**Background**

Contractors and councils mow road banks, dams and orchard slopes that are too steep for a ride-on mower and dangerous for a person on foot. They need a tracked lawn mower driven by remote control. They own the machines, run them daily in season and repair them in their own workshops. It is a middle-priced professional machine, with about 300 built a year.

**Goals**

- Cut a strip 700 mm wide.
- Set the cutting height from the remote, over at least 30 to 150 mm.
- Work on slopes of up to 45 degrees on any heading, and stay put there when power is lost.
- Drive at 3.5 km/h or more on level ground.
- Mow for 1.5 hours without a stop, then return to work within ten minutes, far from any mains supply.
- Obey the remote from 150 m away.

**Constraints**

- Pass a 1,200 mm gate. Length at most 1,400 mm; height at most 750 mm with everything shut.
- Mass at most 280 kg, ready to work.
- Average ground pressure below 15 kPa, for wet banks.
- Electrical system of 24 V, to suit the operators' chargers and spares.
- A stop control on the machine must halt travel and cutting. The cutter must stand still within 5 seconds. Loss of the radio signal must have the same effect.
- Stones must not be thrown at bystanders, yet tall growth must reach the cutter.
- It works in rain, dust and wet clippings, and strikes hidden stones and stumps.
- Wearing parts must be replaceable singly with ordinary workshop tools, and be trade items where possible.
- Processes and suppliers are open.

---

**What a 45 degree bank asks**

I aim for 220 kg, but the groups add up to about 248 kg dry, or 252 kg with petrol; I reckon with 254 kg. At 45 degrees gravity pulls with 254 × 9.81 × 0.707 = 1,760 N. Everything in the drive follows from that force. The other hard case is a blade at full speed meeting a stone.

**Where the power comes from**

Full power for 1.5 hours is 7 kW × 1.5 h = 10.5 kWh. At about 0.15 kWh/kg, a lithium pack would weigh 70 kg and could not be refilled on a bank. A petrol engine and generator weigh about 35 kg. Hydrostatic track drive would also work, but brings oil, hoses and leaks to the operator's workshop. I choose a 452 cc petrol engine that turns the cutter directly and a 28 V, 1.5 kW generator by belt. Two 12 V, 20 Ah batteries in series buffer two electric track drives.

**Cutter between the tracks**

A deck ahead of the tracks would cut what they are about to flatten. But its 726 mm skirt plus 1,158 mm of track makes 1.88 m, against 1.4 m allowed. So the deck hangs between the tracks. The side plates stand 750 mm apart, leaving 10 mm beside the deck; the tracks are 790 mm apart inside and 1,090 mm over all. The price is that they roll down uncut grass on both sides, so passes must overlap.

**Raised sprockets**

A sprocket on the ground run would hold its gearbox 72 mm above the ground, among wet clippings. I raise its axis to 370 mm, which puts the gearbox's underside at 296 mm. The track becomes a triangle over a twin front idler, three road wheels and a rear idler. An acetal skid backs it between front idler and first road wheel.

**Torque at each track**

- The track pulls at a radius of 126 mm, so the slope asks 1,760 × 0.126 / 2 = 111 N m of each sprocket.
- Each 1.2 kW motor with its 45:1 gearbox gives 129 N m continuously and 189 N m at peak. A straight 45 degree climb leaves 18 N m of the continuous torque for rolling drag; where the drag takes more, the climb runs partly on peak torque.
- Turning there adds about 55 N m at a friction of 1, which the slope itself needs. That makes 166 N m. At 40:1 the peak would be 168 N m, with nothing to spare for rolling drag; 45:1 spares 23 N m.
- At the 77.8 rpm this leaves and 794 mm a turn, speed is 3.7 km/h.
- A spring-applied 8 N m brake on each motor then holds 8 × 45 = 360 N m at the sprocket without power.

The sprocket hangs outboard on the 25 mm end of a shaft that runs in two bearings. A 6 mm plate doubles the 4 mm side plate under the gearbox and carries the pull into the beam.

In reverse at peak, both runs load the front idler with about 2 × 189 / 0.126 = 3.0 kN. Four 6204 bearings share it. An M12 jack moves the idler through 56 mm. Run right back, it gives about 70 mm of slack to take the track off. There is no recoil spring, so a stone caught in the track loads the jack directly. Jack and jack plate must still be sized for that blow.

**An engine that rides on the deck**

If the engine stayed on the frame, a cutter belt would run 80 mm out of line at either end of the lift. I mount engine and generator on the deck instead, and lift about 71 kg.

Four bell cranks with 160 mm arms form a parallelogram. Swinging 30 degrees each way, they move the blades from 20 to 180 mm. Tie rods join front and rear cranks; a crossbar joins the sides. The worst load comes at the lowest cut on a 30 degree slope: 697 N × 160 mm over a 72 mm lever is 1,550 N, or 775 N for each of two 1,500 N actuators. They need 98 of their 100 mm stroke, and their self-locking screws hold the height.

**Blades that give way**

A rigid bar would pass a stump's blow into the crankshaft. Two hardened blades therefore swing on bushes at 215 mm radius. The governor holds 2,600 rpm, or 95 m/s at the tips.

There is no clutch, so the cutter turns whenever the engine runs, and transfers are driven on the batteries. A third spring-applied brake, on the generator, gives 8 × 140/80 = 14 N m at the cutter through the belt. If that belt breaks, this braking is lost, so a stronger brake must replace it on the engine's flywheel and give 14 N m there. Whether one fits under the fan housing without choking the cooling air is still to be checked.

Chains close the deck's front but let growth in. A steel skirt closes the sides and the rear, and a rubber flap covers the discharge in it.

**Making 300 a year**

- Frame, deck and hood are laser-cut, sawn, folded and welded steel, powder-coated. Press tools would have too few pieces to pay for them. Most hood panels are 1.5 mm DC01, the side plates 4 mm S235.
- Front idlers, 1,200 a year, are moulded in glass-filled PA6. Their ribs and spokes suit a two-part mould.
- Road wheels are turned acetal, rear idlers turned aluminium.
- Sprockets are cut from 450 HB wear plate and bolted on, so they can be replaced alone.
- The tank is rotationally moulded HDPE, tall and narrow to keep its pick-up covered on a slope.

Engine, gearmotors, brakes, actuators, generator, tracks, bearings and switchgear are bought.

**Petrol, current and moving cables**

A steel bulkhead parts the tank from batteries and electronics. A 0.2 bar pump feeds the carburettor, since gravity cannot do so on every heading. The cap is unvented, and a roll-over valve vents below the floor.

Motor drivers are potted, and the control board lies in an IP65 box. Cables pass the bulkhead in grommets; those to the engine hang in loops that follow the lift. The stop button's circuit drops the contactor, closes all three brakes and earths the ignition. The aerial stands outside the steel.

**Building and repairing it**

Frame first, then wheels, gearmotors and tracks. The rear bay is fitted next. The complete deck rises from below and is pinned to its cranks; hood, rear housing and beam covers close the machine.

The lid opens over the engine. Three screws free a beam cover for track tensioning. Blades unbolt from below, so the machine must be propped up. Its frame needs seats that lock onto workshop stands. The low cross tube has room for them. At the front, the curtain bar comes within 5 mm of the front tube at the highest cut, so how a stand gets under there and locks has still to be worked out.

**Check against the brief**

The model below still lacks the flywheel brake, the second stone guards and the stand seats, which hold up its release.

- Cut 700 mm: met, the blade tips run at a radius of 350 mm.
- Cutting height: met, 20 to 180 mm from the remote against 30 to 150 mm asked, and 6 mm less where the tracks' spikes sink in.
- Slope, holding: the brakes are strong enough, 360 against 111 N m; the treads' grip is to be tested. Rubber alone does not reach a friction of 1 on wet grass, so a steel spike is screwed into each tread block and stands out 6 mm. About 58 of them are in the ground at once. The blocks are only 8 mm high, as the frame's height leaves 14 mm for block and spike. Such low blocks hold less in mud, which the test must cover. On smooth steel ramps the spikes slip, so the machine is loaded over wood or grating.
- Slope, climbing: to be tested. A turn takes 166 of the 189 N m at peak, so turns lean on peak torque. They also need a friction above 1, as 1 only just holds the machine, and more grip adds to their 55 N m. The test must show whether the 23 N m left at 45:1 covers that and rolling drag. The bought engine's oil supply at 45 degrees also needs proof.
- Slope, tipping: sideways the centre of mass would have to lie above 528 mm, the outer spikes' distance from the middle, and I estimate 300 mm with the deck at its highest. Nose uphill it tips at about 55 degrees. Met by estimate at rest; brakes that snap shut while it reverses downhill add to the tipping and need a sum of their own.
- Speed: met at rated motor speed, 3.7 km/h at 45:1 against 3.5.
- Running time: 6 litres at about 3.3 l/h gives 1.8 hours. Nose down at 45 degrees the pick-up leaves about 0.8 litres, which cuts that to 1.6 hours; to be tested. Refilling takes minutes. A steep climb needs more than the generator's 1.5 kW, so long climbs drain the batteries. Their charge over 1.5 hours on a steep bank must be reckoned before release; if it runs out, the generator has to grow.
- Radio range and signal loss: to be tested.
- Size: met, about 1,230 × 1,090 × 668 mm, standing on the spikes' tips, against 1,400 × 1,200 × 750 mm.
- Mass: about 252 kg by estimate, within 280 but over my own aim; to be weighed.
- Ground pressure: met, 2,490 N over 2 × 150 × 923 mm is 9 kPa, below 15.
- 24 V: met, two 12 V batteries in series supply drives, lift, starter and controls.
- Stop control: provided. Cutter stop: estimated at 2 to 3 seconds while the belt holds, to be tested; missed with a broken belt, until the flywheel brake is worked out.
- Thrown stones: missed at high cuts, to be tested at low ones. Chains and skirt rise with the deck, which leaves a larger gap at high cuts, about 162 mm under the chains at the highest. A second chain row and flap, hung from the frame clear of the blades, must close it. Chains from the front tube nearly to the ground would be 220 mm long, but at either end of the lift the blade tips pass only 103 mm behind that tube, measured level. Whether the row hangs further forward or is kept from swinging back has still to be worked out.
- Weather: to be tested.
- Stones and stumps: not shown. Blades, pivot bolts and crankshaft need an impact test at 2,600 rpm.
- Repairs: met for bolted parts, single chains and wheel bearings; missed for the blades until the frame has its stand seats. A chain rod riveted at both ends would have to be cut, so a split pin closes its left end. Three screws free the rod from the deck, and the chains slide off there. Behind plain spacers the wheel bearings would need a press, so the spacers' bores widen from 20.5 to 24 mm at the ends. There a common internal puller gets behind the bearings; a bolt and washers draw new ones in. The V-belt runs round the crankshaft above the cutter, which must come off first; then the stool can be unbolted and lifted with engine and generator, to pass a new belt under the shaft. Whether the frame leaves room for that is still to be checked. Tracks, chains, belt and bearings are trade items. Blades, sprockets, wheels and skids are not, and a trade blade to suit the pivots should be sought.
- Price: not costed.

One more weak spot: the low cross tube stands about 50 mm behind the discharge flap and may collect clippings. The second flap may hold back more, so the discharge must be tested with it in place.

design.py (build123d, millimetres) builds the pieces and their assembly, and ends with product, the parts list, where each made piece names the folder of its shop programs. Its other words: bodies: what moves as one, the first standing still; joins: how the copies of a body hold; joints: a tree, each at 0 in the pose drawn; stops: copies that meet at the end of a range; loops: pins that close a linkage; couples: gears, screws, belts and cables; rolls: how it runs on the floor; cables: drawn only; order: each copy with the way it comes from, and how far; show: about six seconds of the product at work; along: threaded on before the wire is fixed; yearly: how many are made in a year; spec: the ratings, loads, sizes and flows of such a product; drives: what moves each axis; tools: tool points with their payload. Part 1 of 5:

FILE: design.py
"""Tracked remote-control slope mower. x runs to the rear, y to the machine's right, z up. Sided pieces are built for the right."""

import functools
import math

from build123d import *
from build123d.topology import SkipClean


SIDES = (-1, 1)  # left, right
CLEAR = {3: 3.4, 4: 4.5, 5: 5.5, 6: 6.6, 8: 9, 10: 11, 12: 13.5}  # ISO 273 clearance holes
CLINCH = {4: (5.4, 7.9, 2), 5: (6.4, 8.7, 2), 6: (8.7, 11, 4)}  # self-clinching nuts: hole, body, height
LEAD_IN = 0.5
EDGE_BREAK = 0.3  # laser-cut blanks are brushed to this radius on both faces before they are folded or coated; their edges are drawn square
PLUG_SQUEEZE = 0.3  # a side, on rubber caps and plugs
END_PLAY = 1  # along pins between welded parts
RIVET_NUT_HOLE = 9

# Tracks and wheels
TRACK_Y, TRACK_W = 470, 150  # middle of a track; its width
CARCASS, TREAD_H, LINKS = 12, 14, 42
SPIKE_D, SPIKE_H, SPIKE_X, SPIKE_Y = 6, 6, 3, 58  # one screwed into each tread block; its height over the block is part of TREAD_H
BAND_W, BAND_H = 26, 5  # raised middle band over the tooth pockets
POCKET_L, POCKET_W, POCKET_H = 19, 14, 14
HORN_Y, HORN_W, HORN_H = 24, 14, 24  # guide horns
RUN_Z = TREAD_H + CARCASS  # the path that the wheels roll on
TEETH, TOOTH_PITCH, TOOTH_H = 25, 31.75, 13
SPROCKET_X, SPROCKET_Z, SPROCKET_T = 780, 370, 10
SPROCKET_R = TEETH * TOOTH_PITCH / math.tau - CARCASS / 2  # root circle
SPROCKET_BOLT_R, HUB_PILOT, HUB_FLANGE, HUB_BOSS = 39, 50, 104, 52
HUB_BACK, HUB_FLANGE_T, HUB_FRONT = 30, 10, 30  # from the sprocket's outer face
FRONT_X, FRONT_R, FRONT_W = 28, 85, 23
REAR_X, REAR_R = 951, 98
DISH = (38, 88, 8, 3)  # in both faces of the rear idler: radii, depth, corner
ROAD_XS, ROAD_R = (442, 595, 750), 62
FRONT_Z, REAR_Z, ROAD_Z = RUN_Z + FRONT_R, RUN_Z + REAR_R, RUN_Z + ROAD_R
RIM_W, WHEEL_HUB_D, WHEEL_HUB_W, WHEEL_SHOULDER = 30, 62, 44, 43
BEARING_D, BEARING_OD, BEARING_W = 20, 47, 14  # 6204-2RS
BEARING_SEAT, PLASTIC_SEAT = BEARING_OD - 0.014, BEARING_OD - 0.2  # M7 in metal; in plastic still tight at 60 C, or damp
SPACER_OD, SPACER_BORE, RING_T = 27, 20.5, 3
SPACER_L = WHEEL_HUB_W - 2 * BEARING_W
PULLER_BORE, PULLER_DEEP = 24, 5  # the spacer's bore widens at both ends, for a puller behind the bearings
END_WASHER_D, END_WASHER_T = 40, 4
AXLE_COLLAR, AXLE_SCREW, AXLE_TAPPED = 27, 10, 22

# Frame
PLATE_Y, PLATE_T = 375, 4  # inner face of the side plates
PLATE_OUT = PLATE_Y + PLATE_T
FRAME_LOW, FRAME_TOP, FRAME_REAR, RISER_Z = 66, 316, 1056, 448
RISER_FOOT, RISER_TOP = (650, 895), (700, 865)
RAIL_X, RAIL_W, RAIL_H, RAIL_WALL = 60, 40, 60, 2
RAIL_IN = PLATE_Y - RAIL_W
TUBE, TUBE_WALL = 40, 3
CROSS_X, CROSS_Z, MIDDLE_H = 720, 270, 30  # the middle tube is shallow, to clear the raised deck
MIDDLE_Z = CROSS_Z + (TUBE - MIDDLE_H) / 2
CROSS_TUBES = ((CROSS_X, MIDDLE_Z), (FRAME_REAR - TUBE / 2 - 1.5, CROSS_Z), (820, 110))  # the rear one stands back by its rivet nuts' heads
RAIL_END = CROSS_X - TUBE / 2
FRONT_TUBE_X, FRONT_TUBE_Z, FRONT_TUBE_W, FRONT_TUBE_H = -114.5, 258.5, 20, 35
BEAM_Y = TRACK_Y + WHEEL_HUB_W / 2 + RING_T  # inner face of the beam's wall
BEAM_T, BEAM_Z, BEAM_FRONT, BEAM_BACK = 4, 152, 140, 840  # z: underside of its top
BEAM_TOP = BEAM_Z + BEAM_T
COVER_Y, COVER_T, COVER_SEAM, COVER_GAP, COVER_BACK = 528, 2, 742, 1.5, 852
COVER_SCREW, COVER_TOP_XS, COVER_TOP_Y = (174, 98), (535, 675, 790, 818), 480
POST_X, POST_W, POST_D, POST_H = 600, 50, 20, 150
GUSSET_XS = (647, 830)
GUSSET_H, MOTOR_PLATE_T, WELD_LAND = 132, 6, 5
AXLE_BOSS_D, AXLE_BOSS_T = 60, 6
WEB_LOW, AXLE_LOBE = 79, 20  # the beam's wall ends at this z, 29 over the guide horns, but for a lobe under each axle
LASH_X, LASH_Z, LASH_T, LASH_SCREW_X = -32, 266, 10, -75
LASH_EYE = (-8, LASH_Z, 20, 22)  # x, z, length, height
FLOOR_Z, FLOOR_T, FLOOR_Y = CROSS_Z + TUBE / 2, 2, 352
FLOOR_TOP = FLOOR_Z + FLOOR_T
HOOD_TAB_X, HOOD_TAB_Y, HOOD_TAB_L, TAB_T = 600, 322, 30, 6  # ahead of the rear deck pin's swing
RISER_TAB_Y, RISER_TAB_Z = 341, 415  # where the bulkhead ties the side plates against the pull of the tracks
CLIP_XS, CLIP_Z, CLIP_PILOT = (160, 380, 560), 303, 3.8  # lamp cables along the rails

# Track tensioner
SLIDER_W, SLIDER_H, SLIDER_FRONT, SLIDER_BACK = 25, 35, 8, 245
GUIDE_FRONT, GUIDE_PLATE_X, GUIDE_BACK, GUIDE_WALL, GUIDE_PLAY = 140, 158, 285, 2, 0.5
GUIDE_W, GUIDE_H = SLIDER_W + 2 * (GUIDE_PLAY + GUIDE_WALL), SLIDER_H + 2 * (GUIDE_PLAY + GUIDE_WALL)
TENSION = (-20, 36)  # travel of the slider toward the rear: 37 of take-up in the track, and 71 of slack to lift its horns over the idler
CLAMP_X, CLAMP_L, GROOVE_W, GROOVE_DEEP = 205, 45, 12, 6
CLAMP_PAD_L, CLAMP_PAD = 40, BEAM_TOP - FRONT_Z - GUIDE_H / 2  # square bar, flush with the beam's roof
JACK_PLATE_T, JACK_L, JACK_PITCH = 12, 80, 1.75
JACK_WINDOW = (339, 78, 44)  # for a spanner, behind the beam cover: middle, length, height
FRONT_HUB_Y = SLIDER_W / 2 + RING_T + WHEEL_HUB_W / 2  # middle of each front wheel's hub, from the track's middle
FRONT_AXLE_L = 2 * (FRONT_HUB_Y + RING_T) + WHEEL_HUB_W - 1
SKID_FRONT, SKID_BACK, SKID_W, SKID_LOW, SKID_RAMP = 130, 372, 25, RUN_Z + 4, (45, 18)  # backs the track between idler and road wheels
SKID_SCREW_XS, SKID_PAD_END, SKID_SEAT, SKID_HOLE, SKID_COUNTERBORE, SKID_COLLAR = (185, 265), 18, 18, 12, 17, 2
SKID_PAD_T = FRONT_Z - GUIDE_H / 2 - WEB_LOW

# Gearmotor
MOTOR_OFFSET, MOTOR_ANGLE, RATIO = 75, 50, 45
GEARBOX_R, GEARBOX_TOP_R, GEARBOX_W, GEARBOX_BOLT_R, SNOUT_D, SNOUT_L = 74, 68, 80, 58, 76, 62
MOTOR_D, MOTOR_L, MOTOR_SHAFT = 110, 150, 14
SHAFT_D, KEY_W, KEY_H, KEY_L, KEY_SEAT, KEYWAY_TOP = 25, 8, 7, 40, 4, 15.8  # DIN 6885 key 8 x 7
SPROCKET_FACE = TRACK_Y + SPROCKET_T / 2

# Lift
PIVOT_XS, PIVOT_Z = (80, 480), 278
ARM, SWING, LEVER_ANGLE, TIE_R, PUSH_R = 160, 30, 60, 65, 105
CRANK_Y, CRANK_T = 300, 8
CRANK_HUB_D = 32
PIN_D, BUSH_SEAT, BUSH_FLANGE, BUSH_LIP = 16, 18, 24, 1  # flanged bush 16 x 18 x 9
PIN_HEAD, PIN_PLAY = 25, 0.08
PUSH_PIN_D, EYE_W = 10, 26
CLIPS = {PIN_D: (12, 23, 1.3), PUSH_PIN_D: (8, 16, 1)}  # DIN 6799 by shaft: groove, outside, thickness
TIE_COLLAR = 4
CROSSBAR_D, CROSSBAR_WALL = 25, 3
ANCHOR_X, ANCHOR_Z, OUTRIGGER_X, OUTRIGGER_Z = 275, 400, 330, 276  # the actuator's fixed pin
CAP_D, CAP_HOLE, RAIL_CAP = 46, 38, (340, 285)

# Deck and cutter, as drawn at a cutting height of 100
CUTTER_X, CUT_Z, CUT_R = 370, 100, 350  # far enough back that no chain reaches a blade
DECK_TOP, DECK_T, SKIRT_R, SKIRT_LOW, SKIRT_TAPER = 170, 3, 360, 88, 2
DECK_FRONT, DECK_EAR = -38, (706, 306)
BAR_X, BAR_Z, BAR_LOW, BAR_BACK, BAR_T, BAR_Y = -76, 193, 160, -34, 2, 344  # inside of the curtain bar
ROD_X, ROD_Z, ROD_D, ROD_HEAD_D, ROD_HEAD_H = -63, 179, 6, 10, 1.8
ROD_TAIL, SPLIT_PIN_AT, SPLIT_PIN_HOLE = 4.6, 1.7, 1.6  # the rod's left end and its split pin, from the outer face of the block
STRANDS, STRAND_PITCH = 36, 18.6
BLOCK_YS, BLOCK_W, BLOCK_H, BLOCK_L = (-333, 0, 333), 10, 16, 21
BLOCK_SCREW_Z, BLOCK_TAPPED = ROD_Z - 2, 7.5
DISCHARGE_ANGLE, DISCHARGE_TOP, CHUTE_X, CHUTE_Y, CHUTE_LIP = 44, 128, 742, 150, 20
LUG_Y = CRANK_Y - CRANK_T - BUSH_LIP - END_PLAY
LUG_FOOT, LUG_TAB, LUG_TAB_XS = (-125, 60), 20, (-90, 30)  # from its pin; the tabs sit in slots of the deck
RIB_T, RIB_H, RIB_L = 6, 40, 2 * LUG_Y - CRANK_T  # from lug to lug, at each end of the stool
STOOL_TOP, STOOL_T, STOOL_Y, STOOL_FOOT_Y, STOOL_FRONT, STOOL_BACK = 215, 4, 140, 188, 250, 690
STOOL_BOLT_XS, STOOL_BOLT_Y = (272, 668), 172
ENGINE_BOLT_R, CRANK_D, CRANK_L, CRANK_KEY, CRANK_THREAD = 127, 25.4, 80, 6.35, 11.11  # 1 inch shaft, 7/16-20 UNF
CUTTER_BOLT_L, CUTTER_BOLT_THREADED = 57.15, 28.6  # ASME B18.2.1: 2 1/4 inch, with 1 1/8 inch of thread
BELT_Z, PULLEY_D, PULLEY_LOW, PULLEY_TOP = 191, 140, 175, 205
GENERATOR_BOLT_X, GENERATOR_BOLT_Y, GENERATOR_FLANGE, GENERATOR_H = 50, 57, 12, 104
BELT_SLIDE, NUT_STRIP_W, NUT_STRIP_T = (-20, 25), 20, 8  # to fit the belt, and to take it up
BLADE_T, BLADE_W, BLADE_PIVOT_R, BLADE_PLAY, BLADE_BUSH_D, BLADE_BUSH_FLANGE, BLADE_BUSH_LIP = 4, 50, 215, 0.4, 20, 32, 3
BLADE_L = math.floor(math.sqrt(CUT_R**2 - (BLADE_W / 2) ** 2) - BLADE_PIVOT_R)
EDGE_FROM, EDGE_LAND, EDGE_ANGLE, BLADE_SWING = 45, 0.3, 30, (-161, 125)  # it swings until its wing meets the holder
HOLDER_T, HOLDER_W, CUTTER_HUB_D, HUB_RECESS, HUB_FIT = 8, 70, 50, 2, 0.05
HOLDER_Z = CUT_Z + BLADE_T + BLADE_PLAY
CUTTER_HUB_L = PULLEY_LOW - HOLDER_Z - HOLDER_T + HUB_RECESS
FLAP_W, FLAP_T, FLAP_LOW, STRIP_T = 2 * (CHUTE_Y + DECK_T), 5, SKIRT_LOW - 3, 3
FLAP_SCREW_Z, FLAP_SCREW_YS = 150, (-120, 0, 120)
FLAP_TOP, FLAP_CORNER, FLAP_HOLE, FLAP_SQUEEZE = 15, 5, 13.5, 0.5  # top: above its screws
SHIELD_SCREWS, SHIELD_Z, SHIELD_T = ((-215, -140), (-160, -140)), 160, 1  # on the engine
TAIL_PIPE, TAIL_PIPE_D, TAIL_PIPE_HOLE, TAIL_PIPE_LOW = (-190, -137), 26, 34, DECK_TOP - DECK_T - 10  # from the engine's axis

# Hood: corners of the sheet's inner face
SKIN = 1.5
WALL_Y = 355  # mesh wall; the shoulder rail lies on it
HOOD_Y = WALL_Y + SKIN
LIP_LOW, LEDGE_Z, LEDGE_X, LEDGE_END, LEDGE_T = 240, 279, -129, 58, 2
NOSE_LEAN, LEDGE_RISE, ROOF_RISE, ROOF_FALL, PANEL_FALL = (math.tan(math.radians(a)) for a in (5.5, 11, 2, 16.5, 5.8))
NOSE_Z, NOSE_Y, NOSE_FOOT_Y = 483, 188, 160
CHEEK_X, CHEEK_Z = 54, 530
BROW_X, BROW_Y, BROW_Z = 95, 162, 572.5
SHOULDER_X, SHOULDER_Y = 248, 258
ROOF_X, ROOF_Z, ROOF_END, ROOF_IN, RAIL_BACK = 250, 619, 732, 226, 854
PANEL_Y, PANEL_Z, PANEL_END, PANEL_FOOT_Y = 361, 508, 650, 338
SHOULDER_SCREWS = ((158, 527), (258, 539), (551, 581))
STOP_X, STOP_Y, PANEL_HOLE = 695, -312, 22.3
HINGE_X, RIVET_YS, LID_SWING = 122, (-90, 0, 90), 160
LID_FRONT, LID_REAR, LID_FOOT = (213, 133, 635), (752, 166, 666), (203, 194, 577)
LID_TAIL_X, LID_TONGUE_Y, BRIDGE_X = 785, 150, 765
KEEPER_X, KEEPER_W = 764.3, 30  # tongue on the bridge that the lock's cam bears under
INSERT_SCREW_X, INSERT_SCREW_Y = 184, 70
LAMP_X, LAMP_Y, LAMP_SCREW_X = -70, 322, 22
HOUSING_X, HOUSING_Z, HOUSING_KNEE, HOUSING_EAVE, HOUSING_CHAMFER = 858, 601, 985, 556, 40
HOUSING_SCREW, HOUSING_SCREW_YS = (880, 318), (-280, 0, 280)
FAN_X, FAN_Z = 980, 492
HANDLE_X, HANDLE_Y, HANDLE_Z, HANDLE_D, HANDLE_POST_T = 948, 135, 617, 16, 20
BRIDGE_SCREWS = [(HOUSING_SCREW[0], s * y) for y in (HOUSING_SCREW[1], HANDLE_Y) for s in SIDES]  # the inner pair carries the handle
HANDLE_SOCKET, HANDLE_SCREW_X, HANDLE_TAPPED = 12, 20, 13
KEY_SWITCH_AT, SOCKET_AT, AERIAL_AT = (-240, 505), (-240, 440), (260, 435)  # y, z on the rear wall
NOSE_SCREW_YS, NOSE_FOOT_T, NOSE_ACCESS = (-100, 100), 8, 12

# Rear bay
BULKHEAD_X, BULKHEAD_Y, BULKHEAD_TOP, BULKHEAD_CORNER = 866, 350, HOUSING_Z - 3, 16
BULKHEAD_SCREW, BULKHEAD_FOOT_W = (848, 255), 60
BAY_X = BULKHEAD_X + FLOOR_T  # rear face of the bulkhead
TANK_L, TANK_W, TANK_H, TANK_CORNER, TANK_R, TANK_WALL = 167, 176, 266, 20, 10, 3  # tall and narrow, so that a slope leaves the pick-up covered
TANK_X, TANK_Z = BULKHEAD_X - TANK_L / 2, FLOOR_TOP + FLOOR_T
TANK_TOP, DRIP_Y, DRIP_LIP = TANK_Z + TANK_H, TANK_W / 2 - 2, 30
FILLER_X, FILLER_D, FILLER_H, FILLER_DIP = 745, 54, 24, 25  # the neck dips in, which keeps air over the petrol
FILLER_HOLE, FILLER_PITCH, CAP_SKIRT, OUTLET_D = 48, 4, 16, 14
OUTLET_X, VENT_X, VENT_DRAIN, PUMP_AT = 800, 835, (845, -112), (180, 548)
PAD_L, PAD_T, PAD_GAP = 60, 4, 2.8  # foam under the straps and on the tray: free, and as squeezed
STRAP_W, STRAP_T, TANK_STRAP_Y, TANK_STRAP_Z = 25, 1.5, 52, TANK_TOP + 21
BATTERY_L, BATTERY_W, BATTERY_H, TRAY_LIP = 181, 77, 167, 30
BATTERY_Y, BATTERY_Z = BATTERY_L / 2, FLOOR_TOP + STRAP_T
BATTERY_STRAP_X, BATTERY_STRAP_Z = BAY_X + BATTERY_W + 17, BATTERY_Z + BATTERY_H + 17
DRIVER_Y, DRIVER_Z, DRIVER_HOLES = 270, 432, (80, 138)
GROMMET_Y, GROMMET_ZS = 201, (385, 425, 465)
GROMMETS = [(s * GROMMET_Y, z) for s in SIDES for z in GROMMET_ZS]
SWITCHGEAR_X, EAR, STUD = 995, 32, 15
SWITCHGEAR = {name: -66 + 84 * k for k, name in enumerate(("Contactor", "Breaker", "Board fuse", "Starter solenoid", "Receiver"))}
CONTACTOR_Y, SOLENOID_Y, RECEIVER_Y = (SWITCHGEAR[name] for name in ("Contactor", "Starter solenoid", "Receiver"))
BOARD_X, BOARD_Y, BOARD_L, BOARD_W, BOARD_T, BOARD_EDGE = 984, -270, 150, 90, 1.6, 5
BOX_L, BOX_W, BOX_H, BOX_LID, BOX_WALL, BOX_BOSS = 160, 120, 65, 10, 3, 10  # sealed box round the board
BOX_POSTS, BOX_FEET = ([(i * u, j * v) for i in SIDES for j in SIDES] for u, v in ((72, 52), (50, 20)))
ENTRY_W, ENTRY_H, ENTRY_Z, ENTRY_PITCH, ENTRY_ROWS, ENTRY_HOLE = 76, 24, 46, 8, 11, 5
BOARD_CORNER, BOARD_MIDDLE, PLUG_ROW, PLUG_PITCH = 3, 26, 36, 16
PLUGS = {**{name: ((k - 3.5) * PLUG_PITCH, PLUG_ROW) for k, name in enumerate(("stop", "ignition", "left lamp", "left brake", "left actuator", "right actuator", "right brake", "right lamp"))},
         **{name: (u, -PLUG_ROW) for u, name in ((-56, "supply"), (-40, "contactor"), (-24, "solenoid"), (-8, "fan"), (9, "left driver"), (27, "right driver"), (50, "receiver"))},
         "cutter brake": (-68, -3), "pump": (-68, 11)}  # on the board

# Spring-applied brake
SPRING_BRAKE_OD = 103  # coil body's diameter
SPRING_BRAKE_L = 42.8  # length from the mounting face
SPRING_BRAKE_PCD = 90  # circle of the three mounting screws
SPRING_BRAKE_HOLE = 5.3  # hole for a mounting screw
SPRING_BRAKE_SLEEVE = 9  # diameter of the spacer sleeves round the screws
SPRING_BRAKE_FLANGE = 0  # thickness of the steel flange on z = 0; 0 if the disc rubs on the machine's own face
SPRING_BRAKE_DISC = 7  # friction disc's thickness
SPRING_BRAKE_PLATE = 6  # armature plate's thickness
SPRING_BRAKE_GAP = 0.2  # air gap when braked
SPRING_BRAKE_BORE = 14  # hub's bore, H7
SPRING_BRAKE_KEY = 5  # keyway's width
SPRING_BRAKE_KH = 2.3  # keyway's depth in the hub
SPRING_BRAKE_HUB = 30  # hub's outer diameter
SPRING_BRAKE_HL = 20  # hub's length
SPRING_BRAKE_WIRE = 1.6  # lead's outer diameter
SPRING_BRAKE_LEVER = 105  # hand release's reach from the axis

# Cam lock
CAM_LOCK_D = 19  # barrel's thread
CAM_LOCK_FLAT = 16  # barrel across its two flats
CAM_LOCK_L = 16  # barrel length under the head
CAM_LOCK_HEAD = 23  # head diameter
CAM_LOCK_HEADH = 2.5  # head height
CAM_LOCK_PLUG = 13  # plug diameter
CAM_LOCK_AF = 22  # nut across flats
CAM_LOCK_NUT = 3  # nut thickness
CAM_LOCK_DOOR = 2  # door thickness that the nut is drawn for
CAM_LOCK_CAM = 35  # cam length from the plug's axis
CAM_LOCK_CAMW = 16  # cam width
CAM_LOCK_CAMT = 2  # cam thickness
CAM_LOCK_OFFSET = 0  # cam's tip stands back from its root by; turned over, it stands forward
CAM_LOCK_SCREW = 8  # cam screw's head, across flats
CAM_LOCK_KEYW = 7.5  # key blade width
CAM_LOCK_KEYL = 16  # key blade length in the plug

# Fan
FAN_S = 80  # side of the square frame
FAN_T = 25  # depth of the frame
FAN_P = 71.5  # pitch of the four screw holes
FAN_HOLE = 4.3  # screw hole
FAN_FL = 4  # thickness of each of the two flanges
FAN_BORE = 76.4  # air duct's inner diameter
FAN_HUB = 35  # rotor hub's diameter
FAN_BLADES = 7  # blades
FAN_ARMS = 4  # struts that hold the motor
FAN_ARM = 3  # depth of the struts
FAN_WIRE = 1.4  # lead's outer diameter

# V-belt
V_BELT_W = 13  # width across the top
V_BELT_H = 8  # height
V_BELT_PITCH_H = 3.3  # pitch line below the top
V_BELT_ANGLE = 40  # angle between the flanks
V_BELT_D1 = 80  # pitch diameter of pulley 1
V_BELT_D2 = 140  # pitch diameter of pulley 2
V_BELT_C = 233.8  # distance between the pulleys' axes

# Piano hinge 40 x 1.2, 240 long, and link chain DIN 5685-C 4 x 32
PIANO_HINGE_L, PIANO_HINGE_W, PIANO_HINGE_T, PIANO_HINGE_PIN, PIANO_HINGE_K, PIANO_HINGE_ROLL, PIANO_HINGE_HX = 240, 40, 1.2, 3.2, 5.6, 20, 11.4
CHAIN_D, CHAIN_P, CHAIN_W, CHAIN_N = 4, 32, 16, 3


# Grommet
RUBBER_GROMMET_HOLE = 25  # hole in the panel
RUBBER_GROMMET_T = 2  # panel thickness
RUBBER_GROMMET_BORE = 19  # bore, for the cable
RUBBER_GROMMET_OD = 31  # flange diameter
RUBBER_GROMMET_F = 2  # flange thickness, each side
RUBBER_GROMMET_H = 6  # height over all
RUBBER_GROMMET_SKIN = 0  # skin that closes the bore at the outer face, 0 if open

# P-clip
P_CLIP_D = 4  # diameter of the cable, pipe or hose that it holds
P_CLIP_W = 12  # width of the steel band
P_CLIP_T = 0.8  # thickness of the band
P_CLIP_LINER = 1.5  # thickness of the rubber under the band
P_CLIP_BEND = 1.5  # inner radius of the upper leg's bend
P_CLIP_HOLE = 5.3  # screw hole
P_CLIP_HX = 11.0  # from the bundle's axis to the screw
P_CLIP_END = 17.0  # from the bundle's axis to the legs' end
P_CLIP_RUN = 3.21  # straight rubber on the lower leg
P_CLIP_ARC = 268  # how far the rubber goes round the loop
P_CLIP_WIDE = 14.4  # width over the rubber

# Blind rivet nut, drawn before it is set
RIVET_NUT_D = 6  # thread
RIVET_NUT_BODY = 8.9  # body diameter
RIVET_NUT_HEAD = 13  # head diameter
RIVET_NUT_HT = 1.5  # head thickness
RIVET_NUT_L = 15.5  # whole length before setting
RIVET_NUT_TL = 6.5  # threaded length, at the far end
RIVET_NUT_NECK = 7.2  # bore of the thin-walled neck


# ---------------------------------------------------------------- layout


def nose_x(z):
    return LEDGE_X - (z - LEDGE_Z) * NOSE_LEAN


def ledge_z(x):
    return LEDGE_Z + (x - LEDGE_X) * LEDGE_RISE


def roof_z(x):
    """Underside of the shoulder rails: it rises gently, then falls to the rear housing."""
    return ROOF_Z + (min(x, ROOF_END) - ROOF_X) * ROOF_RISE - max(x - ROOF_END, 0) * ROOF_FALL


def panel_z(x):
    return PANEL_Z - (x - PANEL_HEAD[0]) * PANEL_FALL


def on(facet, x=None, y=None, z=None):
    """The point in the plane of a facet's first three corners that has the two given coordinates."""
    a, b, c = (Vector(p[:3]) for p in facet[:3])
    normal, known = (b - a).cross(c - a), (x, y, z)
    rest = normal.dot(a) - sum(n * v for n, v in zip(normal, known) if v is not None)
    return tuple(rest / n if v is None else v for n, v in zip(normal, known))


def flip(*points):
    """The same points on the machine's other side."""
    return [(p[0], -p[1], *p[2:]) for p in points]


def both(*points):
    """A symmetric outline from its right half; it begins with the edge that crosses the middle."""
    return [*flip(points[0]), *points, *flip(*points[:0:-1])]


def facet_plane(facet, out, origin=None, x_dir=None):
    a, b, c = (Vector(p[:3]) for p in facet[:3])
    normal = (b - a).cross(c - a).normalized()
    return Plane(a if origin is None else Vector(origin), x_dir or b - a, normal if normal.dot(Vector(out)) > 0 else -normal)


def polar(r, degrees, centre=(0, 0)):
    return centre[0] + r * math.cos(math.radians(degrees)), centre[1] + r * math.sin(math.radians(degrees))


def at(point, z_dir=(0, 0, 1), x_dir=None):
    return Location(Plane(Vector(point), x_dir or ((0, 1, 0) if abs(Vector(z_dir).normalized().X) > 0.99 else Vector(0, 1, 0).cross(Vector(z_dir)) if abs(Vector(z_dir).normalized().Y) < 0.99 else (1, 0, 0)), z_dir))


def across(x, y, z, side, x_dir=(1, 0, 0)):
    """A place at y on that side whose z axis points outward."""
    return at((x, side * y, z), (0, side, 0), x_dir)


def upright(y):
    """The plane of x and z at y; what is extruded from it grows toward -y."""
    return Plane.XZ.offset(-y)


NOSE_CORNER = (nose_x(NOSE_Z), NOSE_Y, NOSE_Z)
NOSE_FOOT = (nose_x(LEDGE_Z + 3), NOSE_FOOT_Y, LEDGE_Z + 3)
CHEEK_CORNER = (CHEEK_X, WALL_Y, CHEEK_Z)
BROW = (BROW_X, BROW_Y, BROW_Z)
CHEEK, SHOULDER, LID_SIDE = (NOSE_FOOT, NOSE_CORNER, CHEEK_CORNER), (NOSE_CORNER, BROW, CHEEK_CORNER), (LID_FRONT, LID_REAR, LID_FOOT)
PANEL_FOOT, PANEL_HEAD = on(CHEEK, y=PANEL_FOOT_Y, z=FRAME_TOP + SKIN), on(CHEEK, y=PANEL_Y, z=PANEL_Z)
PANEL = (PANEL_FOOT, PANEL_HEAD, (PANEL_END, PANEL_Y, panel_z(PANEL_END)))
SHOULDER_TOP = on(SHOULDER, SHOULDER_X, SHOULDER_Y)
VALLEY_FOOT = (200, 200, BROW_Z)
LID_TAIL = on(LID_SIDE, LID_TAIL_X, z=roof_z(LID_TAIL_X))
LID_BACK = (LID_REAR, *flip(LID_REAR), LID_TAIL)
LID_BACK_MIDDLE = ((LID_REAR[0] + LID_TAIL[0]) / 2, 0, (LID_REAR[2] + LID_TAIL[2]) / 2)
LOCK_PLANE = facet_plane(LID_BACK, (1, 0, 0), LID_BACK_MIDDLE, Vector(LID_TAIL[0] - LID_REAR[0], 0, LID_TAIL[2] - LID_REAR[2]))
LEDGE_PLANE = Plane((LEDGE_X, 0, LEDGE_Z), (1, 0, LEDGE_RISE), (-LEDGE_RISE, 0, 1))
ROOF_NORMAL = (-ROOF_RISE, 0, 1)
EAVE = (FRAME_REAR, HOOD_Y, HOUSING_EAVE)
HOUSING_BEVEL = (EAVE, (HOUSING_X, HOOD_Y, HOUSING_Z - 13), (HOUSING_X, HOOD_Y - 13 * math.tan(math.radians(HOUSING_CHAMFER)), HOUSING_Z))
HOUSING_CORNER = on(HOUSING_BEVEL, HOUSING_KNEE, z=HOUSING_Z)
GENERATOR_X = CUTTER_X + V_BELT_C
TO_MOTOR = (-math.cos(math.radians(MOTOR_ANGLE)), 0, math.sin(math.radians(MOTOR_ANGLE)))
MOTOR_X, MOTOR_Z = polar(MOTOR_OFFSET, 180 - MOTOR_ANGLE, (SPROCKET_X, SPROCKET_Z))
GEARBOX_BOLTS = [polar(GEARBOX_BOLT_R, 225 - MOTOR_ANGLE + 90 * k, (SPROCKET_X, SPROCKET_Z)) for k in range(4)]
WHEEL_AXLES = [(x, ROAD_Z) for x in ROAD_XS] + [(REAR_X, REAR_Z)]
TIE_PINS = [polar(TIE_R, LEVER_ANGLE, (x, PIVOT_Z)) for x in PIVOT_XS]
PUSH_PIN = polar(PUSH_R, LEVER_ANGLE, (PIVOT_XS[1], PIVOT_Z))
BOARD_HOLES = [(i * (BOARD_L / 2 - BOARD_EDGE), j * (BOARD_W / 2 - BOARD_EDGE)) for i in SIDES for j in SIDES] + [(0, j * BOARD_MIDDLE) for j in SIDES]
TRACK_WHEELS = [(FRONT_X, FRONT_Z, FRONT_R), (SPROCKET_X, SPROCKET_Z, SPROCKET_R), (REAR_X, REAR_Z, REAR_R)]


def track_path():
    """The track's inner face, clockwise from the sprocket's first tooth: (length at the cords, start, outward angle, wheel or None) for each arc and run."""
    leave = []
    for (x0, z0, r0), (x1, z1, r1) in zip(TRACK_WHEELS, TRACK_WHEELS[1:] + TRACK_WHEELS[:1]):
        leave.append(math.degrees(math.atan2(z1 - z0, x1 - x0) + math.acos((r0 - r1) / math.hypot(x1 - x0, z1 - z0))))
    path = []
    for k in (1, 2, 0):
        (x, z, r), (x1, z1, r1) = TRACK_WHEELS[k], TRACK_WHEELS[(k + 1) % 3]
        path.append((math.radians((leave[k - 1] - leave[k]) % 360) * (r + CARCASS / 2), None, leave[k - 1], TRACK_WHEELS[k]))
        path.append((math.dist(start := polar(r, leave[k], (x, z)), polar(r1, leave[k], (x1, z1))), start, leave[k], None))
    return path


TRACK_LENGTH = sum(part[0] for part in track_path())
TOOTH_ANGLE = track_path()[0][2]
TO_TOOTH = (math.cos(math.radians(TOOTH_ANGLE)), 0, math.sin(math.radians(TOOTH_ANGLE)))


def on_track(s):
    """The place on the track's inner face s along it: x runs with the track, z points outward."""
    for length, start, angle, wheel in track_path():
        if s <= length:
            break
        s -= length
    if wheel:
        angle -= math.degrees(s / (wheel[2] + CARCASS / 2))
    x, z = polar(wheel[2], angle, wheel) if wheel else polar(s, angle - 90, start)
    return Location((x, 0, z), (0, 90 - angle, 0))


# ---------------------------------------------------------------- modelling helpers


def outline(*corners):
    """A face through corners (x, y) or (x, y, radius)."""
    face = Face(Wire.make_polygon([c[:2] for c in corners]))
    for x, y, radius in (c for c in corners if len(c) > 2):
        face = face.fillet_2d(radius, [face.vertices().sort_by_distance((x, y, 0))[0]])
    return face if face.normal_at().Z > 0 else -face


def folded(t, out, *facets, radius=None):
    """Sheet t thick, folded from flat facets. A facet lists corners (x, y, z) or (x, y, z, radius) on one face of the sheet, and the metal of the first lies toward out.
    Each further facet begins with its fold line, which lies on an edge of an earlier one. Flanges that meet in a corner keep a small gap."""
    radius, gap = radius or t, 0.2
    rims = [[Vector(p[:3]) for p in facet] for facet in facets]
    edges = [list(zip(rim, rim[1:] + rim[:1])) for rim in rims]
    winding = [sum((a.cross(b) for a, b in rim), Vector()).normalized() for rim in edges]
    inward = [[w.cross(b - a).normalized() for a, b in rim] for w, rim in zip(winding, edges)]
    along = lambda e, f: all((p - e[0]).cross((e[1] - e[0]).normalized()).length < 0.01 for p in f) and ((f[0] + f[1]) / 2 - e[0]).dot((f[0] + f[1]) / 2 - e[1]) < 0
    setback = [[gap * any(along(e, f) or along(f, e) for other in edges if other is not rim for f in other) for e in rim] for rim in edges]
    normals, folds = [winding[0] * math.copysign(1, winding[0].dot(Vector(out)))], []
    for child in range(1, len(facets)):
        parent, k = next((i, k) for i in range(child) for k, e in enumerate(edges[i]) if along(e, edges[child][0]))
        ahead, normal = -inward[parent][k], normals[parent]
        angle, way = math.acos(ahead.dot(inward[child][0])), math.copysign(1, normal.dot(inward[child][0]))
        normals.append(normal * math.cos(angle) - ahead * way * math.sin(angle))
        reach = radius + t * (way > 0)
        setback[parent][k] = setback[child][0] = reach * math.tan(angle / 2)
        folds.append((parent, k, child, angle, normal * way * reach))
    for rim, ways, backs in zip(rims, inward, setback):
        for k in range(len(rim)):
            cos = ways[k - 1].dot(ways[k])
            rim[k] = rim[k] + (ways[k - 1] * (backs[k - 1] - cos * backs[k]) + ways[k] * (backs[k] - cos * backs[k - 1])) / (1 - cos * cos)
    with BuildPart() as sheet:
        for facet, rim, normal in zip(facets, rims, normals):
            face = Face(Wire.make_polygon(rim))
            for corner, point in zip(facet, rim):
                if len(corner) > 3:
                    face = face.fillet_2d(corner[3], [face.vertices().sort_by_distance(point)[0]])
            extrude(face, t, dir=normal)
        for parent, k, child, angle, to_axis in folds:
            a, b = rims[parent][k], rims[parent][(k + 1) % len(rims[parent])]
            line = (b - a).normalized()
            low, high = sorted((p - a).dot(line) for p in rims[child][:2])
            a, b, up = a + line * max(low, 0), a + line * min(high, (b - a).length), normals[parent] * t
            add(Solid.revolve(Face(Wire.make_polygon([a, b, b + up, a + up])), math.degrees(angle), Axis(a + to_axis, to_axis.cross(inward[parent][k]))))
    return sheet.part


def holes(plane, d, *centres, depth=12):
    """Cuts round holes through the sheet that lies on that plane."""
    add([Solid.make_cylinder(d / 2, 2 * depth, Plane(plane.from_local_coords((*c, -depth)), plane.x_dir, plane.z_dir)) for c in centres], mode=Mode.SUBTRACT)


def turned(*profile):
    """A solid of revolution about z through the points (radius, z)."""
    with BuildPart() as part:
        revolve(Plane.XZ * outline(*profile), Axis.Z)
    return part.part


def sleeve(bore, d, length, edge=LEAD_IN):
    """The profile of a ring on z = 0 with its outer edges broken."""
    return [(bore / 2, 0), (d / 2 - edge, 0), (d / 2, edge), (d / 2, length - edge), (d / 2 - edge, length), (bore / 2, length)]


def washer(bore, d, length, edge=LEAD_IN):
    """The same, from its top down, with the lower edge as it is parted off."""
    return sleeve(bore, d, length, edge)[:2:-1] + [(d / 2, 0), (bore / 2, 0)]


def box_tube(w, h, wall, length):
    """A length of hollow section along z, centred on the origin."""
    with BuildPart() as tube:
        with BuildSketch():
            RectangleRounded(w, h, wall)
            Rectangle(w - 2 * wall, h - 2 * wall, mode=Mode.SUBTRACT)
        extrude(amount=length / 2, both=True)
    return tube.part


def rod(d, low, high, centre=(0, 0)):
    return Solid.make_cylinder(d / 2, high - low, Plane((*centre, low)))


def block(x0, x1, y0, y1, z0, z1):
    return Solid.make_box(x1 - x0, y1 - y0, z1 - z0, Plane((x0, y0, z0)))


def left(part):
    return mirror(part, Plane.XZ)


# ---------------------------------------------------------------- hood


def make_nose():
    """Front face with the ledge's lip, and two slotted cheeks."""
    fold_foot = on(CHEEK, nose_x(LEDGE_Z + 6), z=LEDGE_Z + 6)
    lip_corner = tuple(Vector(NOSE_FOOT) * 2 - Vector(fold_foot))
    over_ledge = lambda x: on(CHEEK, x, z=ledge_z(x) + LEDGE_T + 0.7)
    face = both(NOSE_CORNER, lip_corner, (LEDGE_X, PLATE_OUT, LEDGE_Z), (nose_x(LIP_LOW), PLATE_OUT, LIP_LOW))
    cheek = [fold_foot, NOSE_CORNER, CHEEK_CORNER, PANEL_HEAD, PANEL_FOOT, on(CHEEK, LEDGE_END + 4, z=FRAME_TOP + SKIN), over_ledge(LEDGE_END + 1), over_ledge(LEDGE_X + 10)]
    with BuildPart() as nose:
        add(folded(SKIN, (-1, 0, 0), face, cheek, flip(*cheek)))
        for side, (foot, top, back) in ((1, CHEEK), (-1, flip(*CHEEK))):
            plane = facet_plane((top, foot, back), (-1, side, 0))
            step = plane.to_local_coords(Vector(back))
            with BuildSketch(plane):
                with Locations(*[Vector(100, 0) + step * (0.17 + 0.106 * k) for k in range(7)]):
                    SlotOverall(158, 12)
            extrude(amount=SKIN, mode=Mode.SUBTRACT)
    return nose.part


def make_bonnet():
    """Sloping top with two shoulders, and the shelf that carries the lid's hinge."""
    shoulder = [NOSE_CORNER, BROW, SHOULDER_TOP, on(SHOULDER, SHOULDER_X, WALL_Y), CHEEK_CORNER]
    shelf = both(BROW, (VALLEY_FOOT[0], VALLEY_FOOT[1] - 1.5, BROW_Z), (VALLEY_FOOT[0], LID_TONGUE_Y + 2, BROW_Z), (HINGE_X - 1, LID_TONGUE_Y + 2, BROW_Z))
    with BuildPart() as bonnet:
        add(folded(SKIN, (0, 0, 1), both(NOSE_CORNER, BROW), shoulder, flip(*shoulder), shelf))
        holes(Plane.XY.offset(BROW_Z), 4.1, *[(HINGE_X - PIANO_HINGE_HX, y) for y in RIVET_YS])
    return bonnet.part


def make_ledge():
    """Flat, x up the slope."""
    up = lambda x: (x - LEDGE_X) * math.hypot(1, LEDGE_RISE)
    with BuildPart() as ledge:
        with BuildSketch():
            add(outline((0.3, NOSE_FOOT_Y - 12), (up(LEDGE_END), PANEL_FOOT_Y - 36), (up(LEDGE_END), PLATE_OUT), (0.3, PLATE_OUT)))
        extrude(amount=LEDGE_T)
        holes(Plane.XY, CLEAR[4], *[(up(LAMP_X) + s * LAMP_SCREW_X, LAMP_Y) for s in SIDES])
        holes(Plane.XY, 10, (up(LAMP_X), LAMP_Y))  # lamp lead
    return ledge.part


def make_nose_foot():
    """Tapped strip inside the nose."""
    with BuildPart() as foot:
        with BuildSketch():
            add(outline(*[(x, y) for x, y in ((LEDGE_X + 0.3, -130), (FRONT_TUBE_X + 10, -130), (FRONT_TUBE_X + 10, 130), (LEDGE_X + 0.3, 130))]))
        extrude(amount=NOSE_FOOT_T)
        holes(Plane.XY, 6, *[(FRONT_TUBE_X, y) for y in NOSE_SCREW_YS])
    return foot.part


@functools.cache
def make_right_side_panel():
    """Leans in toward the frame; a step on top carries the mesh, a foot behind the track takes the screw."""
    low, head, tail = FRAME_TOP + SKIN, Vector(PANEL[1]), Vector(PANEL[2])
    front = head + (tail - head).normalized() * 8
    foot = [on(PANEL, HOOD_TAB_X + s * HOOD_TAB_L / 2, z=low) for s in SIDES]
    with BuildPart() as panel:
        add(folded(SKIN, (0, 1, 0), [*PANEL, on(PANEL, PANEL_END, z=low)],
                   [tuple(front), tuple(tail), tuple(tail - Vector(0, 14, 0)), tuple(front - Vector(0, 14, 0))],
                   [*foot, (foot[1][0], HOOD_TAB_Y - 12, low, 4), (foot[0][0], HOOD_TAB_Y - 12, low, 4)]))
        holes(Plane.XY.offset(FRAME_TOP), CLEAR[6], (HOOD_TAB_X, HOOD_TAB_Y))
    return panel.part


def make_left_side_panel():
    return left(make_right_side_panel())


def make_mesh():
    """Honeycomb wall behind the shoulder rail, with an arch over the gearbox."""
    step = lambda x: (x, panel_z(x) + SKIN * math.hypot(1, PANEL_FALL))
    shoulder = on(SHOULDER, SHOULDER_X, WALL_Y)
    window = outline((262, 509), (300, 498), (640, 464), (646, 503), (674, 527), (738, 535), (732, 562), (364, 559))
    cells = [(x, z) for row in range(6) for k in range(23) if window.is_inside((x := 268 + 21 * k + 10.5 * (row % 2), z := 552 - 16 * row))]
    with BuildPart() as mesh:
        with BuildSketch(Plane.XZ):
            add(outline(on(SHOULDER, CHEEK_X + 5, WALL_Y)[::2], shoulder[::2], (ROOF_X + 4, shoulder[2]), (ROOF_X + 10, roof_z(ROOF_X) - 3), (ROOF_END, roof_z(ROOF_END) - 3),
                        (RAIL_BACK - 6, roof_z(RAIL_BACK - 6) - 0.5), (RAIL_BACK + 18, 505), (795, 505), (758, 524, 30), (682, 516, 30), (PANEL_END + 7, 495, 30), step(PANEL_END + 4), step(PANEL_HEAD[0] + 8)))
            with Locations(*cells):
                RegularPolygon(7.6, 6, rotation=90, mode=Mode.SUBTRACT)
            with Locations(*SHOULDER_SCREWS):
                Circle(CLINCH[6][0] / 2, mode=Mode.SUBTRACT)
        extrude(amount=SKIN)
    return mesh.part


@functools.cache
def make_right_valley():
    """Gutter between the shoulder rail and the lid."""
    slope = [VALLEY_FOOT, SHOULDER_TOP, (BRIDGE_X - 0.1, ROOF_IN + 2, roof_z(BRIDGE_X) - 2.5)]
    tip = lambda p, far: tuple(Vector(BROW) + (Vector(p) - Vector(BROW)).normalized() * far)
    toe = tip(VALLEY_FOOT, 26)
    return folded(SKIN, (0, 0, 1), [*slope, on(slope, BRIDGE_X - 0.1, ROOF_IN - 22)], [VALLEY_FOOT, SHOULDER_TOP, tip(SHOULDER_TOP, 30), on((BROW, VALLEY_FOOT, SHOULDER_TOP), toe[0], toe[1] + 1)])


def make_left_valley():
    return left(make_right_valley())


def make_bridge():
    """Ties the two walls behind the lid; the lid's lock catches under it. Drawn on its top face."""
    end = ROOF_END + (roof_z(ROOF_END) - HOUSING_Z) / ROOF_FALL
    front = lambda y, drop=0: (BRIDGE_X, y, roof_z(BRIDGE_X) - drop)
    tab = [front(ROOF_IN - 32), front(ROOF_IN + 12), front(ROOF_IN + 12, 24), front(ROOF_IN - 32, 24)]
    with BuildPart() as bridge:
        add(folded(SKIN, (0, 0, -1), both(front(WALL_Y), (end, WALL_Y, HOUSING_Z)), both((end, HOUSING_SCREW[1] + 14, HOUSING_Z), (HOUSING_SCREW[0] + 14, HOUSING_SCREW[1] + 14, HOUSING_Z, 4)), tab, flip(*tab)))
        add(Solid.extrude(Face(Wire.make_polygon([(x, y, roof_z(x)) for x, y in both((KEEPER_X, KEEPER_W / 2), (BRIDGE_X + 6, KEEPER_W / 2 + 6))])), Vector(ROOF_FALL, 0, 1).normalized() * -SKIN))
        holes(Plane.XY.offset(HOUSING_Z), CLINCH[6][0], *BRIDGE_SCREWS)
    return bridge.part


def shoulder_rail():
    roof = lambda x, y, *r: (x, y, roof_z(x), *r)
    wall = lambda x, z, *r: (x, HOOD_Y, z, *r)
    step = lambda x, *r: wall(x, panel_z(x) + SKIN + 1.5, *r)
    with BuildPart() as rail:
        add(folded(SKIN, (0, 0, 1), [roof(ROOF_X, HOOD_Y), roof(ROOF_END, HOOD_Y), roof(ROOF_END, ROOF_IN), roof(ROOF_X, SHOULDER_Y)],
                   [roof(ROOF_X, HOOD_Y), roof(ROOF_END, HOOD_Y), roof(RAIL_BACK, HOOD_Y), wall(RAIL_BACK + 28, 498), wall(786, 490, 4), wall(742, 569, 14), wall(364, 563, 30), step(192, 20), step(CHEEK_X + 16, 6), wall(CHEEK_X + 2, CHEEK_Z + 4)],
                   [roof(ROOF_END, HOOD_Y), roof(ROOF_END, ROOF_IN), roof(RAIL_BACK - 4, ROOF_IN), roof(RAIL_BACK - 4, HOOD_Y)]))
        holes(upright(HOOD_Y), CLEAR[6], *SHOULDER_SCREWS)
    return rail.part


def make_right_shoulder_rail():
    with BuildPart() as rail:
        add(shoulder_rail())
        holes(Plane(at((*RAIL_CAP, roof_z(RAIL_CAP[0])), ROOF_NORMAL)), CAP_HOLE, (0, 0))
    return rail.part


def make_left_shoulder_rail():
    with BuildPart() as rail:
        add(left(shoulder_rail()))
        holes(Plane(at((STOP_X, STOP_Y, roof_z(STOP_X)), ROOF_NORMAL)), PANEL_HOLE, (0, 0))
    return rail.part


def make_lid():
    """Honeycomb top and slotted sides."""
    side = [LID_FRONT, LID_REAR, on(LID_SIDE, LID_TAIL[0] - (LID_TAIL[0] - LID_REAR[0]) / 6, z=LID_TAIL[2] + (LID_REAR[2] - LID_TAIL[2]) / 6), LID_FOOT]
    top, rise = both(LID_FRONT, LID_REAR), Vector(LID_REAR[0] - LID_FRONT[0], 0, LID_REAR[2] - LID_FRONT[2])
    half = lambda u: LID_FRONT[1] + (LID_REAR[1] - LID_FRONT[1]) * u / rise.length
    cell = Solid.extrude(Pos(0, 0, -1) * outline(*[polar(12, 60 * k) for k in range(6)]), (0, 0, 4))
    with BuildPart() as lid:
        add(folded(SKIN, (0, 0, 1), top, side, flip(*side)))
        for s, facet in ((1, side), (-1, flip(*side))):
            with BuildSketch(facet_plane(facet, (0, s, 1))):
                with Locations(*[(24 + 27.6 * k, s * (35 - k / 4)) for k in range(19)]):
                    SlotOverall(44, 14, rotation=90)
            extrude(amount=SKIN, mode=Mode.SUBTRACT)
        with SkipClean(), Locations(facet_plane(top, (0, 0, 1), (LID_FRONT[0], 0, LID_FRONT[2]), rise)):
            with Locations(*[(u, v) for row in range(21) for k in range(-6, 7) if abs(v := 27 * (k + row % 2 / 2)) + 19 < half(u := 21 + 24.9 * row)]):
                add(cell, mode=Mode.SUBTRACT)
    return lid.part

def make_lid_front():
    """With a window behind the insert and a tongue for the hinge."""
    brow = on((LID_FRONT, *flip(LID_FRONT), LID_FOOT), y=0, z=BROW_Z)[0]
    face = both(LID_FRONT, on(LID_SIDE, brow, z=BROW_Z))
    with BuildPart() as front:
        add(folded(SKIN, (-1, 0, 0), face, both((brow, LID_TONGUE_Y, BROW_Z), (HINGE_X + 1, LID_TONGUE_Y, BROW_Z))))
        with BuildSketch(facet_plane(face, (-1, 0, 0), on(face, y=0, z=603))):
            RectangleRounded(200, 30, 6)
        extrude(amount=SKIN, mode=Mode.SUBTRACT)
        holes(Plane.XY.offset(BROW_Z), 4.1, *[(HINGE_X + PIANO_HINGE_HX, y) for y in RIVET_YS])
        holes(Plane.XY.offset(BROW_Z), CLEAR[4], *[(INSERT_SCREW_X, s * INSERT_SCREW_Y) for s in SIDES])
    return front.part


def make_lid_back():
    """Flat, about the lock's hole.."""
    with BuildPart() as back:
        with BuildSketch():
            add(outline(*[tuple(LOCK_PLANE.to_local_coords(Vector(p)))[:2] for p in both(LID_REAR, LID_TAIL)]))
            add(Circle(CAM_LOCK_D / 2 + 0.1, mode=Mode.PRIVATE) & Rectangle(2 * CAM_LOCK_D, CAM_LOCK_FLAT + 0.2, mode=Mode.PRIVATE), mode=Mode.SUBTRACT)
        extrude(amount=SKIN)
    return back.part


def make_lid_insert():
    """Blue air scoop in front of the lid."""
    low = BROW_Z + 2 * SKIN
    head, toe = (209, 120, 626), (153, 120, low)
    face, wing = both(head, toe), [head, toe, (200, 160, low + 0.5)]
    with BuildPart() as insert:
        add(folded(SKIN, (-1, 0, 1), face, wing, flip(*wing), both((toe[0], 105, low), (196, 105, low, 4))))
        with BuildSketch(facet_plane(face, (-1, 0, 1), on(face, y=0, z=604))):
            with GridLocations(42, 0, 4, 1):
                SlotOverall(48, 9, rotation=90)
        extrude(amount=SKIN, mode=Mode.SUBTRACT)
        holes(Plane.XY.offset(low), CLINCH[4][0], *[(INSERT_SCREW_X, s * INSERT_SCREW_Y) for s in SIDES], depth=3)
    return insert.part


def make_rear_cover():
    """Top and slope of the rear housing."""
    with BuildPart() as cover:
        add(folded(SKIN, (1, 0, 1), both(HOUSING_CORNER, EAVE), both(HOUSING_CORNER, HOUSING_BEVEL[2])))
        holes(Plane.XY.offset(HOUSING_Z), CLEAR[6], *BRIDGE_SCREWS, *[(HANDLE_X + i * HANDLE_SCREW_X, s * HANDLE_Y) for i in SIDES for s in SIDES])
    return cover.part


def make_rear_wall():
    """With the air outlets.."""
    with BuildPart() as wall:
        with BuildSketch(Plane.YZ.offset(FRAME_REAR)):
            add(outline((-HOOD_Y, CROSS_Z - 15, 5), (HOOD_Y, CROSS_Z - 15, 5), (HOOD_Y, HOUSING_EAVE), (-HOOD_Y, HOUSING_EAVE)))
            with Locations((0, 490)), GridLocations(80, 14, 4, 4):
                SlotOverall(60, 5, mode=Mode.SUBTRACT)
            for d, spots in ((CLEAR[6], [(y, CROSS_Z) for y in HOUSING_SCREW_YS]), (PANEL_HOLE, [KEY_SWITCH_AT, SOCKET_AT]), (6.5, [AERIAL_AT])):  # 6.5: SMA bulkhead socket
                with Locations(*spots):
                    Circle(d / 2, mode=Mode.SUBTRACT)
        extrude(amount=SKIN)
    return wall.part


def rear_side():
    """Side of the rear housing, with its bevel and a round grille."""
    wall = lambda x, z: (x, HOOD_Y, z)
    with BuildPart() as side:
        add(folded(SKIN, (0, 1, 0), [EAVE, HOUSING_BEVEL[1], wall(RAIL_BACK + 30, 496), wall(BULKHEAD_X, 494), wall(BULKHEAD_X, FLOOR_TOP + 1), wall(FRAME_REAR, FLOOR_TOP + 1)], [*HOUSING_BEVEL, HOUSING_CORNER]))
        with BuildSketch(upright(HOOD_Y)):
            for radius in (18, 28, 38):
                for k in range(3):
                    SlotArc(Edge.make_three_point_arc(*[polar(radius, 150 + 120 * k + s * (60 - math.degrees(4.5 / radius)), (FAN_X, FAN_Z)) for s in (-1, 0, 1)]), 5)
        extrude(amount=-SKIN, mode=Mode.SUBTRACT)
    return side.part


def make_right_rear_side():
    return rear_side()


def make_left_rear_side():
    with BuildPart() as side:
        add(left(rear_side()))
        holes(upright(-HOOD_Y), CLEAR[4], *[(FAN_X + i * FAN_P / 2, FAN_Z + j * FAN_P / 2) for i in SIDES for j in SIDES])
    return side.part


HANDLE_RISE = HANDLE_Z - HOUSING_Z - SKIN
HANDLE_OUTLINE = ((-36, 0), (36, 0), (20, HANDLE_RISE + 11, 12), (-20, HANDLE_RISE + 11, 12))
HANDLE_L = 2 * (HANDLE_Y - HANDLE_POST_T / 2 + HANDLE_SOCKET) - 0.4


def make_handle_post():
    """It lies on its outer face; the bar's socket is on top, the foot on y = 0."""
    with BuildPart() as post:
        extrude(outline(*HANDLE_OUTLINE), HANDLE_POST_T)
        add(rod(HANDLE_D + 0.2, HANDLE_POST_T - HANDLE_SOCKET, HANDLE_POST_T, (0, HANDLE_RISE)), mode=Mode.SUBTRACT)
        holes(Plane.XZ, 6, *[(s * HANDLE_SCREW_X, HANDLE_POST_T / 2) for s in SIDES], depth=HANDLE_TAPPED)
    return post.part


def make_handle_bar():
    with BuildPart() as bar:
        Cylinder(HANDLE_D / 2, HANDLE_L)
    return bar.part


# ---------------------------------------------------------------- frame


def make_side_plate():
    with BuildPart() as plate:
        with BuildSketch(Plane.XZ):
            add(outline((nose_x(LIP_LOW) + 0.3, LIP_LOW), (-58, LIP_LOW, 35), (-18, 150, 60), (BEAM_FRONT - 30, FRAME_LOW, 60), (REAR_X + 30, FRAME_LOW, 40), (FRAME_REAR, 210, 40), (FRAME_REAR, FRAME_TOP, 5),
                        (RISER_FOOT[1], FRAME_TOP, 10), (RISER_TOP[1], RISER_Z, 20), (RISER_TOP[0], RISER_Z, 20), (RISER_FOOT[0], FRAME_TOP, 10), (LEDGE_END + 1, FRAME_TOP), (LEDGE_END + 1, ledge_z(LEDGE_END + 1) - 0.1), (LEDGE_X + 0.3, LEDGE_Z - 0.1)))
            with Locations(LASH_EYE[:2]):
                RectangleRounded(*LASH_EYE[2:], 3, mode=Mode.SUBTRACT)
        extrude(amount=PLATE_T)
        holes(Plane.XZ, CAP_HOLE, *[(x, PIVOT_Z) for x in PIVOT_XS])
        holes(Plane.XZ, SNOUT_D + 0.5, (SPROCKET_X, SPROCKET_Z))
        holes(Plane.XZ, CLEAR[10], *GEARBOX_BOLTS, *WHEEL_AXLES)
        holes(Plane.XZ, CLINCH[6][0], (LASH_SCREW_X, LASH_Z))
    return plate.part


def make_motor_plate():
    """Doubles the riser under the gearbox; its slanted leg takes the track's pull down into the beam."""
    front, back = (x + s * PLATE_T / 2 for x, s in zip(GUSSET_XS, (1, -1)))
    top, shoulder = RISER_Z - WELD_LAND, BEAM_TOP + GUSSET_H + WELD_LAND
    with BuildPart() as plate:
        with BuildSketch(Plane.XZ):
            add(outline((front, BEAM_TOP), (723, BEAM_TOP), (back, 213), (back, shoulder), (RISER_FOOT[1] - WELD_LAND, shoulder, 8), (RISER_TOP[1] - WELD_LAND, top, 16),
                        (RISER_TOP[0] + WELD_LAND, top, 16), (672, 350, 20), (748, 255, 20), (front, 203)))
        extrude(amount=MOTOR_PLATE_T)
        holes(Plane.XZ, SNOUT_D + 0.5, (SPROCKET_X, SPROCKET_Z))
        holes(Plane.XZ, CLEAR[10], *GEARBOX_BOLTS)
    return plate.part


AXLE_BOSS = washer(CLEAR[10], AXLE_BOSS_D, AXLE_BOSS_T, 1.5)


def make_axle_boss():
    return turned(*AXLE_BOSS)


CLIP_PILOTS = [(CLIP_Z - P_CLIP_HX - FRAME_TOP + RAIL_H / 2, x) for x in CLIP_XS]


def make_side_rail():
    """Along z; its ends are at RAIL_X and RAIL_END."""
    with BuildPart() as rail:
        with Locations((0, 0, (RAIL_X + RAIL_END) / 2)):
            add(box_tube(RAIL_W, RAIL_H, RAIL_WALL, RAIL_END - RAIL_X))
        holes(Plane.YZ, PIN_D, *[(PIVOT_Z - FRAME_TOP + RAIL_H / 2, x) for x in PIVOT_XS], depth=RAIL_W)
        holes(Plane.YZ, CLIP_PILOT, *CLIP_PILOTS, depth=RAIL_W)  # in both walls, so that it serves either side
    return rail.part


def cross_tube(*nuts):
    with BuildPart() as tube:
        add(box_tube(TUBE, TUBE, TUBE_WALL, 2 * PLATE_Y))
        if nuts:
            holes(Plane.YZ.offset(TUBE / 2), RIVET_NUT_HOLE, *[(0, y) for y in nuts], depth=5)
    return tube.part


def make_middle_tube():
    """Its rivet nuts take the tank's straps.."""
    with BuildPart() as tube:
        add(box_tube(TUBE, MIDDLE_H, TUBE_WALL, 2 * PLATE_Y))
        holes(Plane.YZ.offset(-TUBE / 2), RIVET_NUT_HOLE, *[(0, s * TANK_STRAP_Y) for s in SIDES], depth=5)
    return tube.part


def make_rear_tube():
    return cross_tube(*HOUSING_SCREW_YS)


def make_low_tube():
    return cross_tube()


def make_front_tube():
    with BuildPart() as tube:
        add(box_tube(FRONT_TUBE_H, FRONT_TUBE_W, RAIL_WALL, 2 * PLATE_Y))
        for side, d in ((1, CLEAR[6]), (-1, NOSE_ACCESS)):  # the screws' heads pass the lower wall
            holes(Plane.YZ.offset(side * FRONT_TUBE_H / 2), d, *[(0, y) for y in NOSE_SCREW_YS], depth=5)
    return tube.part
